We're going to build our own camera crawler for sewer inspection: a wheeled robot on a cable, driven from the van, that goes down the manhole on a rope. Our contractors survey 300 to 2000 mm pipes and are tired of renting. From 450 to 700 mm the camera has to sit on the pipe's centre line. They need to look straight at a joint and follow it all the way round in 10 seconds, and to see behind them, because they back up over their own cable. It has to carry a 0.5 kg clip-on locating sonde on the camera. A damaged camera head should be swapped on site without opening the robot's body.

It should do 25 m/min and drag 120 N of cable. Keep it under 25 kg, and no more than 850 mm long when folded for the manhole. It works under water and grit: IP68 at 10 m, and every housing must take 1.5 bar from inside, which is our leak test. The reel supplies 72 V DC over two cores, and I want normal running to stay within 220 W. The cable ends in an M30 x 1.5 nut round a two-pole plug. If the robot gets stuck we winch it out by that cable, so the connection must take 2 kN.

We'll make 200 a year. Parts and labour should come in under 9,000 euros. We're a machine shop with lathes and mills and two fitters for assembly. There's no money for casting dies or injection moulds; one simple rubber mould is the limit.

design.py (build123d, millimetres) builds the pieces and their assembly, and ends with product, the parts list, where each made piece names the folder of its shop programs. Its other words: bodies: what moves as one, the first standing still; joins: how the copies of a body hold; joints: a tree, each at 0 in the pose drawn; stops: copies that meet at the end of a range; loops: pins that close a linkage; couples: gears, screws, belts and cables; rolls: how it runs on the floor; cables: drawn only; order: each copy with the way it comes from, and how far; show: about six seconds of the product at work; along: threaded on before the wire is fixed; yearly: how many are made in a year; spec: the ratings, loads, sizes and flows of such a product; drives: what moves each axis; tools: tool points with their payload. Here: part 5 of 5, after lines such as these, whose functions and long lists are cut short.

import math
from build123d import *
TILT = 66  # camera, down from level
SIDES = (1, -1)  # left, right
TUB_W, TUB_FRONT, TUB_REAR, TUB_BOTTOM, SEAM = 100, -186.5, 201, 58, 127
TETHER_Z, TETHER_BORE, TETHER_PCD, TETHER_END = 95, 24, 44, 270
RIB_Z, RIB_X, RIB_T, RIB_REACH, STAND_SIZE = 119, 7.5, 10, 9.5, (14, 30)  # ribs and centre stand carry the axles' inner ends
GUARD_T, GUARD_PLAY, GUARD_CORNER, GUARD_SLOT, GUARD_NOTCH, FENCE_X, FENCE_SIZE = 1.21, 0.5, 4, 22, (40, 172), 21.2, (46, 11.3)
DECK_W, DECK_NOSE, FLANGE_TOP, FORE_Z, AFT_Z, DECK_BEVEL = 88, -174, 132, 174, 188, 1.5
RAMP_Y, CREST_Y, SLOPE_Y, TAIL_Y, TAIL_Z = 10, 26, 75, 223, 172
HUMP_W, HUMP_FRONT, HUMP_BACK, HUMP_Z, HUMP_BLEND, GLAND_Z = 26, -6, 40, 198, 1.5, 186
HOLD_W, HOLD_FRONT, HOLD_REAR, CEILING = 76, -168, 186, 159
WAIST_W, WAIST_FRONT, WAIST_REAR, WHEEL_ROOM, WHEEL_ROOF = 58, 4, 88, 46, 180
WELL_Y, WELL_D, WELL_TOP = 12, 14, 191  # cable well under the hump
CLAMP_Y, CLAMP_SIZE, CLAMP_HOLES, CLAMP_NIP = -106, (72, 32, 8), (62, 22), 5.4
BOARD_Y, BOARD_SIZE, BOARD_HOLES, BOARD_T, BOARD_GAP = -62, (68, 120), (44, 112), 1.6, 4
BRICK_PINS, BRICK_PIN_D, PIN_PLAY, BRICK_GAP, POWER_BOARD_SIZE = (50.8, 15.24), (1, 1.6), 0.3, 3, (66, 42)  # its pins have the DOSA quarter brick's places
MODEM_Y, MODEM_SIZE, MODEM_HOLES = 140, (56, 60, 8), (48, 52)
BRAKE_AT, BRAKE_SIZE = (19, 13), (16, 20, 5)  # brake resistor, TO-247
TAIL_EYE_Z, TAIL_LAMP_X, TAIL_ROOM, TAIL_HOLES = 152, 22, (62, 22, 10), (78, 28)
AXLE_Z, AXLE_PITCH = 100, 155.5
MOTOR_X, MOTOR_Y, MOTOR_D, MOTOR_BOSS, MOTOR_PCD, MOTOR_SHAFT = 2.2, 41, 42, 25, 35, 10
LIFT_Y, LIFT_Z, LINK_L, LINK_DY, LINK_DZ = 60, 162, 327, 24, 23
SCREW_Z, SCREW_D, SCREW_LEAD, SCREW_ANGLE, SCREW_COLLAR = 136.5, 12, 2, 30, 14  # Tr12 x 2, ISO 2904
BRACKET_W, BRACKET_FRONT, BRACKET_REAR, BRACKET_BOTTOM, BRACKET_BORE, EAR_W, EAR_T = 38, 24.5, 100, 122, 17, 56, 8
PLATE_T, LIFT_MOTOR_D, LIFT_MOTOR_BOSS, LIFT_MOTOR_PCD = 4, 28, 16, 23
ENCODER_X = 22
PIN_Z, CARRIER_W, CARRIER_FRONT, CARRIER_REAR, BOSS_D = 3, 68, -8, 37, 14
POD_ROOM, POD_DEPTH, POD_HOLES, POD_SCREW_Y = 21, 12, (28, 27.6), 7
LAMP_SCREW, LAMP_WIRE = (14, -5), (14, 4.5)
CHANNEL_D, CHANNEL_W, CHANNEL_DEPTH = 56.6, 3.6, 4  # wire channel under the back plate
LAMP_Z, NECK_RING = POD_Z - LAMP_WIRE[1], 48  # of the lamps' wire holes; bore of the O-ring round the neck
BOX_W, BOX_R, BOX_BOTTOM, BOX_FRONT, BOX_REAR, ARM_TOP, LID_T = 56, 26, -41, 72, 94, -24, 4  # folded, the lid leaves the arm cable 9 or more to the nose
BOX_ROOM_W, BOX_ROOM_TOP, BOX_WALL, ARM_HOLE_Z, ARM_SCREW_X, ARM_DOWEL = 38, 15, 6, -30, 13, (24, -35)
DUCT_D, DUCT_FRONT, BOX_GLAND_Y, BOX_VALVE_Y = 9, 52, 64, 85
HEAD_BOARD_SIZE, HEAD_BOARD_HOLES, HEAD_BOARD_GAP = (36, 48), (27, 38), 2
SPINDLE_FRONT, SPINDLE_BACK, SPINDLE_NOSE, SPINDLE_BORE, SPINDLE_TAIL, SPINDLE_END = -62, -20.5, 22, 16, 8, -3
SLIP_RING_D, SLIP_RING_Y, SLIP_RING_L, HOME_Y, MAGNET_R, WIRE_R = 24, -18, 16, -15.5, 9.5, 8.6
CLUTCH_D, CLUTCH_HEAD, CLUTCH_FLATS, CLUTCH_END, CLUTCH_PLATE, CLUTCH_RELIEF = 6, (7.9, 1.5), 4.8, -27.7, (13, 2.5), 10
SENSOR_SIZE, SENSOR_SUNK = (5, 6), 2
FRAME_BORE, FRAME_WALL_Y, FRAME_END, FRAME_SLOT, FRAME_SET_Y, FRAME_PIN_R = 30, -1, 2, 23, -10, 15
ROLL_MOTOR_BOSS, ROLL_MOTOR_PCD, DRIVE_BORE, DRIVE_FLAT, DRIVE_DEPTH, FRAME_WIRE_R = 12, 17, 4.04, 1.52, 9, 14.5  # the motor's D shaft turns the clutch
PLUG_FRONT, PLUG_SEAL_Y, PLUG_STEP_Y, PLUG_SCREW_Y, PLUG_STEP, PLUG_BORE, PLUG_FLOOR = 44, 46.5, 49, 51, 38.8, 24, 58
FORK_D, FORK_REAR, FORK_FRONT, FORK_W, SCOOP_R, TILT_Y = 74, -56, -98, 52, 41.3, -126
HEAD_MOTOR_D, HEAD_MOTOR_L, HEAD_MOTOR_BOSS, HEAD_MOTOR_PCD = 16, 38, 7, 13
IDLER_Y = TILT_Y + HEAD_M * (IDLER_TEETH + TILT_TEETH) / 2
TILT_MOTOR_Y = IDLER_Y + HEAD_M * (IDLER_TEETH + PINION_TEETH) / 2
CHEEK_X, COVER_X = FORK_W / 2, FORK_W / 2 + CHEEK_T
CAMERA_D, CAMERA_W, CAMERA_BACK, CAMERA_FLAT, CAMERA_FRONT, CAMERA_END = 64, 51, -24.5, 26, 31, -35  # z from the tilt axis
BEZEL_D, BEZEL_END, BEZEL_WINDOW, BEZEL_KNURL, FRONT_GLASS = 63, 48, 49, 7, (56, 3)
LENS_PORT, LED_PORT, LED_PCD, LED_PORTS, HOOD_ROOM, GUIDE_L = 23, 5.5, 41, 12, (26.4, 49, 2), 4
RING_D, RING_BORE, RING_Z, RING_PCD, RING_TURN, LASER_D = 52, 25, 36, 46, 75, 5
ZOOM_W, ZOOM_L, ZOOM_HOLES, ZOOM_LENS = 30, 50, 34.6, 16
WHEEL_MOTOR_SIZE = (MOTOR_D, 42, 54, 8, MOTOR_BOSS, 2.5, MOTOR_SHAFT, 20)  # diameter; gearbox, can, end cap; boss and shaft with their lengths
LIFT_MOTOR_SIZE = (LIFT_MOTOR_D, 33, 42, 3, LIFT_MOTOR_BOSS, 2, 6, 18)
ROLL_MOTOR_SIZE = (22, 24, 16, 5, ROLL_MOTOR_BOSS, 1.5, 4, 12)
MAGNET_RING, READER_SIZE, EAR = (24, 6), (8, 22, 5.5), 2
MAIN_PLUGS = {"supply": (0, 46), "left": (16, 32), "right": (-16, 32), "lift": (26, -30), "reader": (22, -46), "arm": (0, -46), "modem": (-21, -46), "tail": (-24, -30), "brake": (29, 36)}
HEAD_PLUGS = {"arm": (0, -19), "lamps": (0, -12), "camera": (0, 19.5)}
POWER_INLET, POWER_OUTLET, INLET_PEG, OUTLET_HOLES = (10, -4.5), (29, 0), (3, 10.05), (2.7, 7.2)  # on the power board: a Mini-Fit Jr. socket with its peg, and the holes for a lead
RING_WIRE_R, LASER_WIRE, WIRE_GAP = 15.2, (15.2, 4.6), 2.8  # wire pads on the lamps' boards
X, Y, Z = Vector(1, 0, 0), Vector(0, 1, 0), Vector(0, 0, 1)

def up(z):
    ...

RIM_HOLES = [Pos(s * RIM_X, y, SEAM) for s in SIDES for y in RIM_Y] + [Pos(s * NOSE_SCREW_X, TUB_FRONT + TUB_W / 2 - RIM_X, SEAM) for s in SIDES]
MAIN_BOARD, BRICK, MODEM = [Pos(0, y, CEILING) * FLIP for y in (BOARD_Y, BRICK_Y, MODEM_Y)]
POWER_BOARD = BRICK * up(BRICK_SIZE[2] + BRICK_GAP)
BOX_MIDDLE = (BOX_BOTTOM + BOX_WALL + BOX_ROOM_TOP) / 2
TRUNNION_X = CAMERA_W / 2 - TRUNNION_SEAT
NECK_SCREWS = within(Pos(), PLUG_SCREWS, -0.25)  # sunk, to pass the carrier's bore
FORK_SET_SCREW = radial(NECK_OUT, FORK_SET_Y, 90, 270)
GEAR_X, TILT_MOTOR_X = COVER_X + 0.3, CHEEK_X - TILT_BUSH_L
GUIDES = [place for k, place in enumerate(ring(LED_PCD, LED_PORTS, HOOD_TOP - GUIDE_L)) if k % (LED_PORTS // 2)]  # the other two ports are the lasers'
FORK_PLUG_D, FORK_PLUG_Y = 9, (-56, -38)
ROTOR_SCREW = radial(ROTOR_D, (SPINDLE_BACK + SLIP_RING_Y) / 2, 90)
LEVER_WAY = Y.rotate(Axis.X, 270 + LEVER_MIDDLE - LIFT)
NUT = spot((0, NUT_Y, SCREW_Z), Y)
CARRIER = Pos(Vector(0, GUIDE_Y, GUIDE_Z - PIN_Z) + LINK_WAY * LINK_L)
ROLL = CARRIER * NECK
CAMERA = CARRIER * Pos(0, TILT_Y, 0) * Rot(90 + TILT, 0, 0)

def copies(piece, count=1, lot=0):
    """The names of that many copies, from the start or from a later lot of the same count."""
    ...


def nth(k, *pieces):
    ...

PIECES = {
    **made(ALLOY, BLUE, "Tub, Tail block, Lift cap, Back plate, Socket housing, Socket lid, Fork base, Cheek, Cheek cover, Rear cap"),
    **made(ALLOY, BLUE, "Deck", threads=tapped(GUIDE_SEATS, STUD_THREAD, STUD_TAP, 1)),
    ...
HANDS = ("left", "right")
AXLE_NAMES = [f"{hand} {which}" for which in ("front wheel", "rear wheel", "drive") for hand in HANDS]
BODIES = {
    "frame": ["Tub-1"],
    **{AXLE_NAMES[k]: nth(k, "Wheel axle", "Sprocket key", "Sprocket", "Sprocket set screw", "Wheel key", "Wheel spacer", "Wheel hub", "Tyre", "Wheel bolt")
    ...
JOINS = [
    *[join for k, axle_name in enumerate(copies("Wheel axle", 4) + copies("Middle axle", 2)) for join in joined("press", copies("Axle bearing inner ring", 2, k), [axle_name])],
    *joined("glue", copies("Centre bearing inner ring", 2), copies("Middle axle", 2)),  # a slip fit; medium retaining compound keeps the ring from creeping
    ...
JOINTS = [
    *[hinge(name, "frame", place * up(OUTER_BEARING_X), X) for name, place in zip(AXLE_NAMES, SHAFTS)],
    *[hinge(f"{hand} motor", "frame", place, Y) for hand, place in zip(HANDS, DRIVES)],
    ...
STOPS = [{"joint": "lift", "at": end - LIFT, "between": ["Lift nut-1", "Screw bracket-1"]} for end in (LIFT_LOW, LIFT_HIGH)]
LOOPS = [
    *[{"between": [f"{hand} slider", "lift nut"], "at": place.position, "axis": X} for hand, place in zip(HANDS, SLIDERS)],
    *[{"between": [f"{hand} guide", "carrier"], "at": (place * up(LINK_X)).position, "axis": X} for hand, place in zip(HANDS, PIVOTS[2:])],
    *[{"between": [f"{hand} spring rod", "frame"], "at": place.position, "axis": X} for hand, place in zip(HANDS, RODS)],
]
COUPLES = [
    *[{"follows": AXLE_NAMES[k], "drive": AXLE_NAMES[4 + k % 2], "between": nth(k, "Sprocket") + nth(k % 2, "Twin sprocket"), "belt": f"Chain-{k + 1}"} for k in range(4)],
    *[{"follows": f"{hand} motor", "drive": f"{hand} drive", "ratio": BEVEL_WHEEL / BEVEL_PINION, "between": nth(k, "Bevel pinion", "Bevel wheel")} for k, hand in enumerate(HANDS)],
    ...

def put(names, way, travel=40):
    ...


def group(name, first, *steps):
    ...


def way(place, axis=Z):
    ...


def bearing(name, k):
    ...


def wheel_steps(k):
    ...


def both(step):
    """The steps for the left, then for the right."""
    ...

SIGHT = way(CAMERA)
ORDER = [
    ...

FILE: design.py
    group("lift drive", "Screw bracket-1", put("Lift nut-1", Z), {**put("@screw", Y, 80), "lead": SCREW_LEAD, "at": NUT.position}, put(copies("Motor plate screw", 4), Y, 100),
          put(bearing("Screw", 0), -Y), put("Bearing shim-3", -Y), put("Thrust plate-1", -Y), put(copies("Motor plate screw", 4, 1), -Y), *both(lambda k, out: [put(nth(k, "Lever slider"), out)]), put("Lift lever-1", -LEVER_WAY)),
    group("cross shaft", "Lift shaft-1", put("Lever key-1", -LEVER_WAY), put(bearing("Lift", 1), -X)),
    *both(lambda k, out: [group(f"cap {k + 1}", f"Lift cap-{k + 1}", put(nth(k, "Lift seal"), -out), put(nth(k, "Lift cap O-ring"), -out))]),
    group("tail", "Tail block-1", put("Tail seal-1", -Y), put(["Rear camera-1"] + copies("Rear lamp", 2), Y), put(copies("Rear camera screw", 2), Y)),
    group("converter", "Power converter-1", put(copies("Board spacer", 4), -Z), put("Power board-1", -Z)),
    group("deck", "Deck-1", put(copies("Bracket dowel", 2, 2), -Z, 50),
          put("Encoder reader-1", -Z, 70), put(copies("Reader screw", 2), -Z, 70), put(nth(0, "Modem", "Brake resistor"), -Z, 50), put(copies("Modem screw", 4) + ["Resistor screw-1"], -Z, 50),
          put("@lift drive", -Z, 70), put(copies("Screw bracket screw", 4), -Z, 60), put("Encoder ring-1", -Z, 70), put("@cross shaft", -X, 130), put(bearing("Lift", 0), X),
          *both(lambda k, out: [put(f"@cap {k + 1}", out), put(copies("Lift cap screw", 4, k), out)]), put("Lever set screw-1", LEVER_WAY, 50),
          put("Thermal pad-1", -Z, 50), put("Main board-1", -Z, 50), put(copies("Main board screw", 4), -Z, 50), put("@converter", -Z, 50), put(copies("Converter screw", 4), -Z, 50),
          put("Gland-1", -Y), put("@tail", Y), put(copies("Tail screw", 4), Y)),
    put("@deck", Z, 80), put(copies("Rim screw", len(RIM_HOLES)), Z, 80),
    put("Cable clamp-1", Z), put(copies("Clamp screw", 4), Z), put(copies("Bail block", 2), Z), put(copies("Bail block screw", 4), Z),
    put("Bail-1", Z), *both(lambda k, out: [put(nth(k, "Bail wave washer"), -Y, 20), put(nth(k, "Bail screw"), out), put(nth(k, "Bail set screw"), -Y, 20)]),

    *[group(f"bezel {k + 1}", f"Lamp bezel-{k + 1}", put(copies("Lamp glass", 3, k), Y)) for k in range(2)],
    group("sealed socket", "Camera socket-1", put("Key pin-1", -Y), put("Socket O-ring-1", Y), put(copies("Screw O-ring", 4), Y), put("Connector O-ring-1", -Y), put("Camera receptacle-1", -Y), put("Connector nut-1", Y)),
    group("socket", "Socket housing-1", put("@sealed socket", -Y, 60), put(copies("Socket screw", 4), Y), put(["Gland-2", "Fill valve-2"], -Z), put(copies("Arm O-ring", 3), -Y)),
    group("lid", "Socket lid-1", put("Head board-1", -Y), put(copies("Head board screw", 4), -Y)),
    group("carrier", "Carrier-1", put(copies("Lamp board", 2), -Y), put(copies("Lamp board screw", 4), -Y), put(copies("Collimator", 6), -Y), put(copies("Lamp gasket", 2), -Y),
          put("@bezel 1", -Y), put("@bezel 2", -Y), put(copies("Pod screw", 8), Y, 60), put(copies("Housing dowel", 2), Y), put(nth(0, "Back seal", "Back O-ring"), Y), put("Back plate-1", Y), put(copies("Back plate screw", 10), Y),
          put("@socket", Y), put(copies("Housing screw", 2), Y, 80), put("Arm sleeve-1", Y, 80), put("Lid seal-1", Y), put("@lid", Y), put(copies("Lid screw", 5), Y),
          *both(lambda k, out: [put(nth(k + 2, "Short stud") + nth(k, "Long stud"), out)])),
    *both(lambda k, out: [
        group(f"upper link {k + 1}", f"Upper link-{k + 1}", put(nth(k + 4, "Pivot bush"), -out), put(nth(k, "Gas spring head"), -out), put(nth(k, "Gas spring nut"), out)),
        group(f"lower link {k + 1}", f"Lower link-{k + 1}", put(nth(k, "Pivot bush") + nth(k + 2, "Pivot bush"), -out)),
        put(nth(k, "Short stud"), out), put(nth(k, "Gas spring foot"), out), put(nth(k, "Gas spring tube", "Gas spring rod"), out),
        put(f"@upper link {k + 1}", out), put(nth(k, "Link washer"), out), put(nth(k, "Link screw"), out),
        *([put("@carrier", -X, 150)] if k == 0 else []),
        put(f"@lower link {k + 1}", out), put([f"Pivot circlip-{k + n}" for n in (1, 3, 5)], out)]),
    group("bezel", "Camera bezel-1", put("Front glass-1", -SIGHT)),
    group("hood", "Lens hood-1", put(copies("Light guide", len(GUIDES)), SIGHT)),
    group("zoom", "Rear cap-1", put("Zoom block-1", SIGHT), put(copies("Zoom block screw", 2), SIGHT, 80)),
    group("camera", "Camera housing-1", *both(lambda k, out: [put(nth(k, "Stop pin", "Seat O-ring"), out)]), put(copies("Laser", 2), SIGHT), put("Ring board-1", SIGHT), put("@hood", SIGHT),
          put(copies("Ring board screw", 2), SIGHT), put("Bezel O-ring-1", SIGHT), put("Camera seal-1", -SIGHT), put("@zoom", -SIGHT, 70), put(copies("Rear cap screw", 4), -SIGHT), put("@bezel", SIGHT)),
    group("cheek 1", "Cheek-1", put("Trunnion O-ring-1", X), put(bearing("Tilt", 0), X), put("Cheek sleeve-1", X), put("Screw O-ring-5", X)),
    group("cheek 2", "Cheek-2", put("Trunnion O-ring-2", -X), put(bearing("Tilt", 1), -X), put("Pinion bush-1", X), put(nth(0, "Head motor", "Head motor shaft"), X),
          put(copies("Tilt motor screw", 2), -X), put("Pinion-1", -X), put("Screw O-ring-6", -X)),
    *both(lambda k, out: [group(f"cover {k + 1}", f"Cheek cover-{k + 1}", put(nth(k, "Cover seal"), -out), put(nth(k, "Cheek cap O-ring"), out))]),
    group("fork", "Fork base-1", put("Fork hub-1", Y), put(copies("Fork hub screw", 4), Y), put("Fork seal-1", X), put("Fork seal-2", -X), put("@cheek 1", X), put("@camera", -X, 80), put("@cheek 2", -X, 50),
          put("Wire trunnion-1", X), put("Gear trunnion-1", -X), *both(lambda k, out: [put(copies("Trunnion screw", 3, k), out)]), put("Wire trumpet-1", X),
          put("Tilt gear-1", -X), put("Clutch spring-3", -X), put("Tilt clutch screw-1", -X), put("Idler-1", -X),
          *both(lambda k, out: [put(f"@cover {k + 1}", out), put(copies("Cheek screw", 4, k), out), put(nth(k, "Cheek cap"), out), put(nth(k, "Cheek cap screw"), out)])),
    group("roll drive", "Roll frame-1", put(nth(0, "Roll motor", "Roll motor shaft"), Y, 60), put(copies("Roll motor screw", 2), -Y), put("Home switch-1", Z), put("Pressure sensor-1", Y, 60)),
    group("plug", "Camera plug-1", put("Lock nut-1", -Y), put("Plug O-ring-1", -Y), put(nth(1, "Socket O-ring", "Connector O-ring"), Y), put("Camera connector-1", Y), put("Connector nut-2", -Y), put("Frame pin-1", -Y),
          put("Head valve-1", Y)),
    group("neck", "Neck-1", put("Neck seal-1", Y, 120)),
    group("head", "Spindle-1", put(bearing("Roll", 0), -Y), put(bearing("Roll", 1), Y), put("Home magnet-1", Y), put("Clutch shaft-1", Y),
          *[put(name, -Y, 50) for name in ("Clutch plate-1", "Clutch spring-1", "Clutch spring-2", "Clutch washer-1", "Roll clutch screw-1")], put(nth(0, "Slip ring rotor", "Slip ring stator"), Y),
          put("Rotor set screw-1", way(ROLL * ROTOR_SCREW[0])), put("@roll drive", Y), put("Stator set screw-1", -Z), put("@neck", -Y, 130), put("@plug", Y),
          *[put(nth(k, "Neck screw"), way(ROLL * place), 20) for k, place in enumerate(NECK_SCREWS)],
          put("Spindle O-ring-1", -Y), put("Fork plug-1", -Y), put("@fork", -Y), *[put(nth(k, "Fork set screw"), way(ROLL * place)) for k, place in enumerate(FORK_SET_SCREW)]),
    put("@head", -Y, 120),
    *[step for k in range(4) for step in wheel_steps(k)],
]


# ---------------------------------------------------------------- electrics
# 72 V, 7 A    isolated from earth, from the reel, whose fuse, insulation monitor and emergency stop cut it: tether connector to the modem's line coupler, and to the power board
# Power board: a 10 uH choke in each pole (250 ohm at 2 MHz) parts the carrier from the converter; behind them 240 uF damp the tether, and a 75 V suppressor clamps surges
# 24 V, 17 A   power converter (21 A), through the power board's lead, to the main board, which passes 2 A, fused, up the arm cable and 0.2 A to the modem; all peaks together are 16.3 A
# Brake chopper: above 26 V a comparator on the main board, fed by the rail itself, switches the brake resistor (2.6 A, 68 W) across the rail; the deck is its heat sink
# 12 V and 3.3 V on each board, from its own regulators: for the tail; for head motors, zoom block and ring board. 5 V on the main board for the encoders
# Wheel motors, 3.1 A each and 6.5 A peak: a DRV8873 each on the main board, which shorts them to brake; their encoders share the six-way leads
# Lift motor, 0.65 A and 1.1 A peak: DRV8871 on the main board; the screw locks itself; the encoder reader goes to a timer input
# Roll and tilt motors, 0.3 A each and 0.43 A peak: two DRV8871 on the head board, through the camera connector; tilt also through the slip ring and the fork plug
# Tilt finds its zero on the stop pins at a third of its current, and roll on its home switch: at the start, and after a clutch has slipped
# Head encoders, home switch and the head's pressure sensor: inputs of the head board, by the same ways
# Three rooms, each charged with nitrogen and watched by a pressure sensor of its own: body, carrier and head; the arm cable is filled, and passes neither gas nor water
# Lamp boards, 1 A and 1000 lm each: two TPS54302 as current sources on the head board, dimmed to nil by a filtered signal into their feedback; ring board and lasers: 12 V through the slip ring, switched on the head board
# Zoom block: 12 V, serial line and video through the slip ring; video goes down the arm cable and across the main board to the modem
# The leads between tub and deck are 100 longer than drawn, and that slack lies on the chain guard; a cable of several cores is drawn as one, and the plugs at its ends are left off
def run(d, body, *corners_of_way, place=Pos()):
    """The points of a cable that runs straight from corner to corner, and turns on a radius of 3.2 diameters."""
    at = [(place * Pos(c)).position for c in corners_of_way]
    ways = [(b - a).normalized() for a, b in zip(at, at[1:])]
    points = [[body, at[0], ways[0]]]
    for corner, into, out in zip(at[1:], ways, ways[1:]):
        reach = 3.2 * d * math.tan(math.radians(into.get_angle(out)) / 2)
        points += [[body, corner - into * reach, into], [body, corner + out * reach, out]]
    return points + [[body, at[-1], ways[-1]]]


def cable(d, finish, *runs):
    return {"d": d, "finish": finish, "through": [point for body, place, way_points in runs for point in run(d, body, *way_points, place=place)]}


def bow(*points):
    """The points (body, place) of a cable that hangs free; the first and the last only give its way at the ends."""
    at = [Vector(p) for _, p in points]
    return [[body, here, (after - before).normalized()] for (body, _), before, here, after in zip(points[1:], at, at[1:], at[2:])]


def in_body(d, finish, *way_points):
    return cable(d, finish, ("frame", Pos(), way_points))


def plug(name, drop=0, along=0):
    """At a plug of the main board, or that far under it; so far along its row of pins."""
    return (MAIN_BOARD * Pos(*MAIN_PLUGS[name], BOARD_T + 7 + drop) * Pos(along, 0)).position


LANE_X, LANE_Z, RISER_X, RISER_Y = 26.5, RIB_Z + GUARD_T + 2.2, 17, 180
INLET, OUTLET = [(POWER_BOARD * Pos(*at, BOARD_T + z)).position for at, z in [((POWER_INLET[0], -POWER_BOARD_SIZE[1] / 2), 5), (POWER_OUTLET, 0)]]
MODEM_Z, TETHER_TAIL, CONNECTOR_TAIL = CEILING - MODEM_SIZE[2], TETHER_END - 14, PLUG_FLOOR - 3.5
MOTOR_END = MOTOR_Y + sum(WHEEL_MOTOR_SIZE[1:4])
LIFT_MOTOR_END = BRACKET_REAR + PLATE_T + sum(LIFT_MOTOR_SIZE[1:4])
BOARD_FACE, CHANNEL_Y, LAMP_Y, COVER_LANE = BOX_REAR - HEAD_BOARD_GAP - BOARD_T, CARRIER_REAR - CHANNEL_DEPTH / 2, CARRIER_FRONT + POD_DEPTH, COVER_X + 2.3
ROUND_NECK = [(CHANNEL_D / 2 * math.sin(math.radians(a)), CHANNEL_Y, -CHANNEL_D / 2 * math.cos(math.radians(a))) for a in range(30, 180, 30)]
# The arm cable is cut so that 220 hang free between clamp and gland. Folded, it needs 207 to go over the nose, down behind the lid and round to the gland at a radius of 18
ARM_CLAMPED = [(0, HUMP_FRONT, GLAND_Z), (0, -36, GLAND_Z), (0, -66, FORE_Z + 3), (0, CLAMP_Y - CLAMP_SIZE[1] / 2 - 2, FORE_Z + 3)]
ARM_GLAND = [(0, BOX_GLAND_Y, BOX_BOTTOM - 21), (0, BOX_GLAND_Y, BOX_BOTTOM)]
ARM_BOW = [("frame", p) for p in (ARM_CLAMPED[-1], (-6, -154, 188), (-15, -167, 218), (-14, -156, 253))] + [("carrier", (CARRIER * Pos(p)).position) for p in ((-10, 48, -111), (-6, 61, -90), ARM_GLAND[0])]
PAIR = [(0.6, "red rubber"), (-0.6, "black rubber")]  # two wires side by side


def to_rear_lamp(side, v, colour):
    x, lane, pin = side * TAIL_LAMP_X, side * 2, 2 + side + math.copysign(2, v)
    return in_body(1, colour, (x, TAIL_Y - 14, TAIL_EYE_Z + 4 * v), (x, TUB_REAR + 2.5, TAIL_EYE_Z + 4 * v), (lane, TUB_REAR + 2.5, TAIL_EYE_Z + 2 + 1.5 * v), (lane, HOLD_REAR - 4, TAIL_EYE_Z + 2 + 1.5 * v),
                   (-RISER_X + lane, 176, 146.5 + 1.5 * v), (-LANE_X + lane, 150, 143 + 1.5 * v), plug("tail", 8 - 1.5 * v, pin), plug("tail", 0, pin))


def to_lamps(x, v):
    z, y = BOX_MIDDLE + HEAD_PLUGS["lamps"][1] + v, BOX_FRONT + BOX_WALL + 3 - v
    return [(x, BOARD_FACE - 4, z), (x, y, z), (x, y, ARM_HOLE_Z + 0.5 + v), (x, CHANNEL_Y + v, ARM_HOLE_Z + 0.5 + v)]


def to_pad(side, v):
    x = -side * (LAMP_WIRE[0] + math.copysign(WIRE_GAP / 2, v))
    return [(x, CHANNEL_Y + v, side * LAMP_Z), (x, LAMP_Y, side * LAMP_Z)]


def under_tilt_motor(z):
    return [(z, FORK_PLUG_Y[0], -2), (2 + z, -63, -6.5), (8, -69, z - 11), (TILT_MOTOR_END + 2.5, TILT_MOTOR_Y, z - 10)]


def to_camera(z, *inside):
    """From the fork plug through the left cheek and the hollow trunnion."""
    return [("fork", CARRIER, [*under_tilt_motor(z), (TILT_MOTOR_END + 2.5, TILT_MOTOR_Y, z), (COVER_LANE, TILT_MOTOR_Y, z), (COVER_LANE, IDLER_Y, 9 + z), (COVER_LANE, TILT_Y + 9, z),
                               (COVER_LANE, TILT_Y, z), (COVER_X - 3, TILT_Y, z)]), ("camera", CAMERA, [(TRUNNION_X, *inside[0][1:]), *inside])]


def past_roll_motor(x, over=1):
    return [(x, y, over * z) for y, z in ((CONNECTOR_TAIL, 5), (51, 10.3), (PLUG_FRONT + 0.5, 10.3), (39, FRAME_WIRE_R))]


TILT_MOTOR_END = HEAD_MOTOR_L - TILT_MOTOR_X
CABLES = [
    in_body(4, "red rubber", (2.5, TETHER_TAIL, TETHER_Z), (2.5, RISER_Y, TETHER_Z), (RISER_X, RISER_Y, LANE_Z + 4), (LANE_X, 140, LANE_Z), (LANE_X, -30, LANE_Z), INLET + Y * 50, INLET),
    in_body(2, "blue rubber", (-2.5, TETHER_TAIL, TETHER_Z), (-2.5, RISER_Y + 4, TETHER_Z), (-RISER_X, RISER_Y + 4, 130), (-19, 158, 138), (-19, 158, MODEM_Z)),
    in_body(3.5, "red rubber", OUTLET, (OUTLET.X, OUTLET.Y, 129), plug("supply", 21.4, 24), plug("supply", 21.4), plug("supply")),
    in_body(3.5, "black rubber", (MOTOR_X, -MOTOR_END, AXLE_Z + 2), (MOTOR_X, -MOTOR_END - 18, AXLE_Z + 2), (MOTOR_X, -MOTOR_END - 18, 124.6), plug("left", 25.8), plug("left")),
    in_body(3.5, "black rubber", (-MOTOR_X, MOTOR_END, AXLE_Z + 4), (-MOTOR_X, RISER_Y, AXLE_Z + 4), (-RISER_X, RISER_Y, LANE_Z + 3), (-LANE_X, 140, LANE_Z), (-LANE_X, -40, LANE_Z), plug("right", 22), plug("right")),
    in_body(2, "red rubber", (0.4 * LIFT_MOTOR_D, LIFT_MOTOR_END - 1.5, SCREW_Z), (LANE_X, LIFT_MOTOR_END - 1.5, SCREW_Z), (LANE_X, 150, 138), plug("lift", 12), plug("lift")),
    in_body(1.5, "grey rubber", (ENCODER_X + READER_SIZE[0] / 2, LIFT_Y - 2, WHEEL_ROOF - 4), (LANE_X + 1.5, 44, 172), (LANE_X + 1, 42, 142), plug("reader", 8), plug("reader")),
    in_body(2, "red rubber", (BRAKE_AT[0], BRAKE_AT[1] - 8, CEILING - BRAKE_SIZE[2]), (BRAKE_AT[0], BRAKE_AT[1] - 8, 136), (LANE_X + 4, -24, 134), plug("brake", 14), plug("brake")),
    in_body(2, "blue rubber", (-20, MODEM_Y - 18, MODEM_Z), (-20, MODEM_Y - 18, 141), (-22, 90, 141), plug("modem", 9.4), plug("modem")),
    *[to_rear_lamp(side, v, colour) for side in SIDES for v, colour in PAIR],
    in_body(1.5, "grey rubber", (0, TAIL_Y - 14, TAIL_EYE_Z), (0, HOLD_REAR - 4, TAIL_EYE_Z + 2), (-RISER_X, 176, 146.5), (-LANE_X, 150, 143), plug("tail", 8, -4), plug("tail", 0, -4)),
    in_body(3, "grey rubber", plug("arm"), plug("arm", 12), (0, WELL_Y, plug("arm", 12).Z), (0, WELL_Y, GLAND_Z), (0, HUMP_FRONT, GLAND_Z)),
    {"d": 6, "finish": "black rubber", "through": run(6, "frame", *ARM_CLAMPED) + bow(*ARM_BOW) + run(6, "carrier", *ARM_GLAND, place=CARRIER)},
    cable(2, "grey rubber", ("carrier", CARRIER, [(0, BOX_GLAND_Y, BOX_BOTTOM), (0, BOX_GLAND_Y, ARM_HOLE_Z - 2), (0, BOX_FRONT + BOX_WALL, ARM_HOLE_Z - 2), (0, BOARD_FACE - 2, BOX_MIDDLE + HEAD_PLUGS["arm"][1])])),
    *[cable(1, colour, ("carrier", CARRIER, [*to_lamps(-0.8, v), (-0.8, CHANNEL_Y + v, -LAMP_Z), *to_pad(-1, v)])) for v, colour in PAIR],
    *[cable(1, colour, ("carrier", CARRIER, [*to_lamps(0.8, v), *[(x, y + v, z) for x, y, z in ROUND_NECK], (0, CHANNEL_Y + v, CHANNEL_D / 2), (0, CHANNEL_Y + v, LAMP_Z), *to_pad(1, v)])) for v, colour in PAIR],
    cable(2, "grey rubber", ("carrier", CARRIER, [(0, BOARD_FACE - 4.3, BOX_MIDDLE + HEAD_PLUGS["camera"][1]), (0, BOX_FRONT + BOX_WALL + 3.5, 0)])),
    cable(2.4, "grey rubber", ("carrier", CARRIER, [*past_roll_motor(0), (0, FRAME_WALL_Y, FRAME_WIRE_R), (0, FRAME_WALL_Y - 5, SLIP_RING_D / 2)])),
    cable(1.5, "grey rubber", ("carrier", CARRIER, [(0, CONNECTOR_TAIL, -2), (0, FRAME_END + sum(ROLL_MOTOR_SIZE[1:4]), -5)])),
    cable(1, "grey rubber", ("carrier", CARRIER, [*past_roll_motor(1.8), (1.8, FRAME_WALL_Y, FRAME_WIRE_R), (0, -9, 13.5), (0, HOME_Y + 2, 13.5)])),
    cable(1, "grey rubber", ("carrier", CARRIER, [*past_roll_motor(0, -1), (0, FRAME_END - SENSOR_SUNK + SENSOR_SIZE[1], -FRAME_WIRE_R)])),
    cable(2.4, "grey rubber", ("fork", CARRIER, [(0, SPINDLE_BACK, 0.5 - WIRE_R), (0, CLUTCH_END - 2.5, 0.5 - WIRE_R), (0, FORK_PLUG_Y[1], -2)])),
    cable(1.2, "grey rubber", ("fork", CARRIER, [*under_tilt_motor(-1.5), (TILT_MOTOR_END + 2.5, TILT_MOTOR_Y, -5), (TILT_MOTOR_END, TILT_MOTOR_Y, -4)])),
    cable(1.2, "grey rubber", *to_camera(0.9, (ZOOM_W / 2, 0, 0.9))),
    *[cable(0.7, colour, *to_camera(v * 0.7 - 0.6, (16, v, -0.6), (16, v, ZOOM_L + CAMERA_BACK + 4), (RING_WIRE_R, math.copysign(WIRE_GAP / 2, v), RING_Z))) for v, colour in PAIR],
    *[cable(0.6, colour, ("camera", CAMERA, [(s * (LED_PCD - LASER_D) / 2, v, RING_Z + 3), (s * LASER_WIRE[0], math.copysign(LASER_WIRE[1], v), RING_Z + BOARD_T)])) for s in SIDES for v, colour in PAIR],
]

product = {
    "name": "Pipe inspection crawler",
    "yearly": 200,
    "pieces": PIECES,
    "bodies": BODIES,
    "joins": JOINS,
    "joints": JOINTS,
    "stops": STOPS,
    "loops": LOOPS,
    "couples": COUPLES,
    "rolls": {"along": -Y, "wheels": [[AXLE_NAMES[k], f"Tyre-{k + 1}"] for k in range(4)], "driven_by": "left rear wheel"},
    "drives": [
        *[{"joint": f"{hand} drive", "by": nth(k, "Wheel motor", "Wheel motor shaft"), "rated": 8.36, "peak": 18.6, "speed": 323} for k, hand in enumerate(HANDS)],
        {"joint": "lift", "by": ["Lift motor-1", "Lift motor shaft-1"], "rated": 20, "peak": 36, "speed": 5},
        {"joint": "head roll", "by": ["Roll motor-1", "Roll motor shaft-1"], "rated": 1, "peak": 1.5, "speed": 45},
        {"joint": "tilt", "by": ["Head motor-1", "Head motor shaft-1"], "rated": 1.5, "peak": 2.2, "speed": 25},
    ],
    "tools": [{"on": "Camera bezel-1", "at": (CAMERA * up(BEZEL_END)).position, "payload_kg": 0.5}],  # a clip-on sonde
    "cables": CABLES,
    "order": ORDER,
    "show": [
        {"move": {"tilt": -TILT, "lift": -27}, "seconds": 1.5},
        {"light": True, "move": {"left drive": 240, "right drive": 240}, "seconds": 1.5, "steady": True},
        {"move": {"lift": -10, "tilt": -140}, "seconds": 1.2},
        {"move": {"head roll": 360}, "seconds": 2},
        {"move": {"lift": 0, "tilt": 0}, "seconds": 1},
    ],
    "spec": {
        "grams": 20000,
        "ip": 68, "volts": 72, "watts": 220,
        "loads": [{"on": "Tether socket-1", "newtons": 2000, "way": Y}, {"in": "Tub-1", "bar": 1.5}],
    },
}
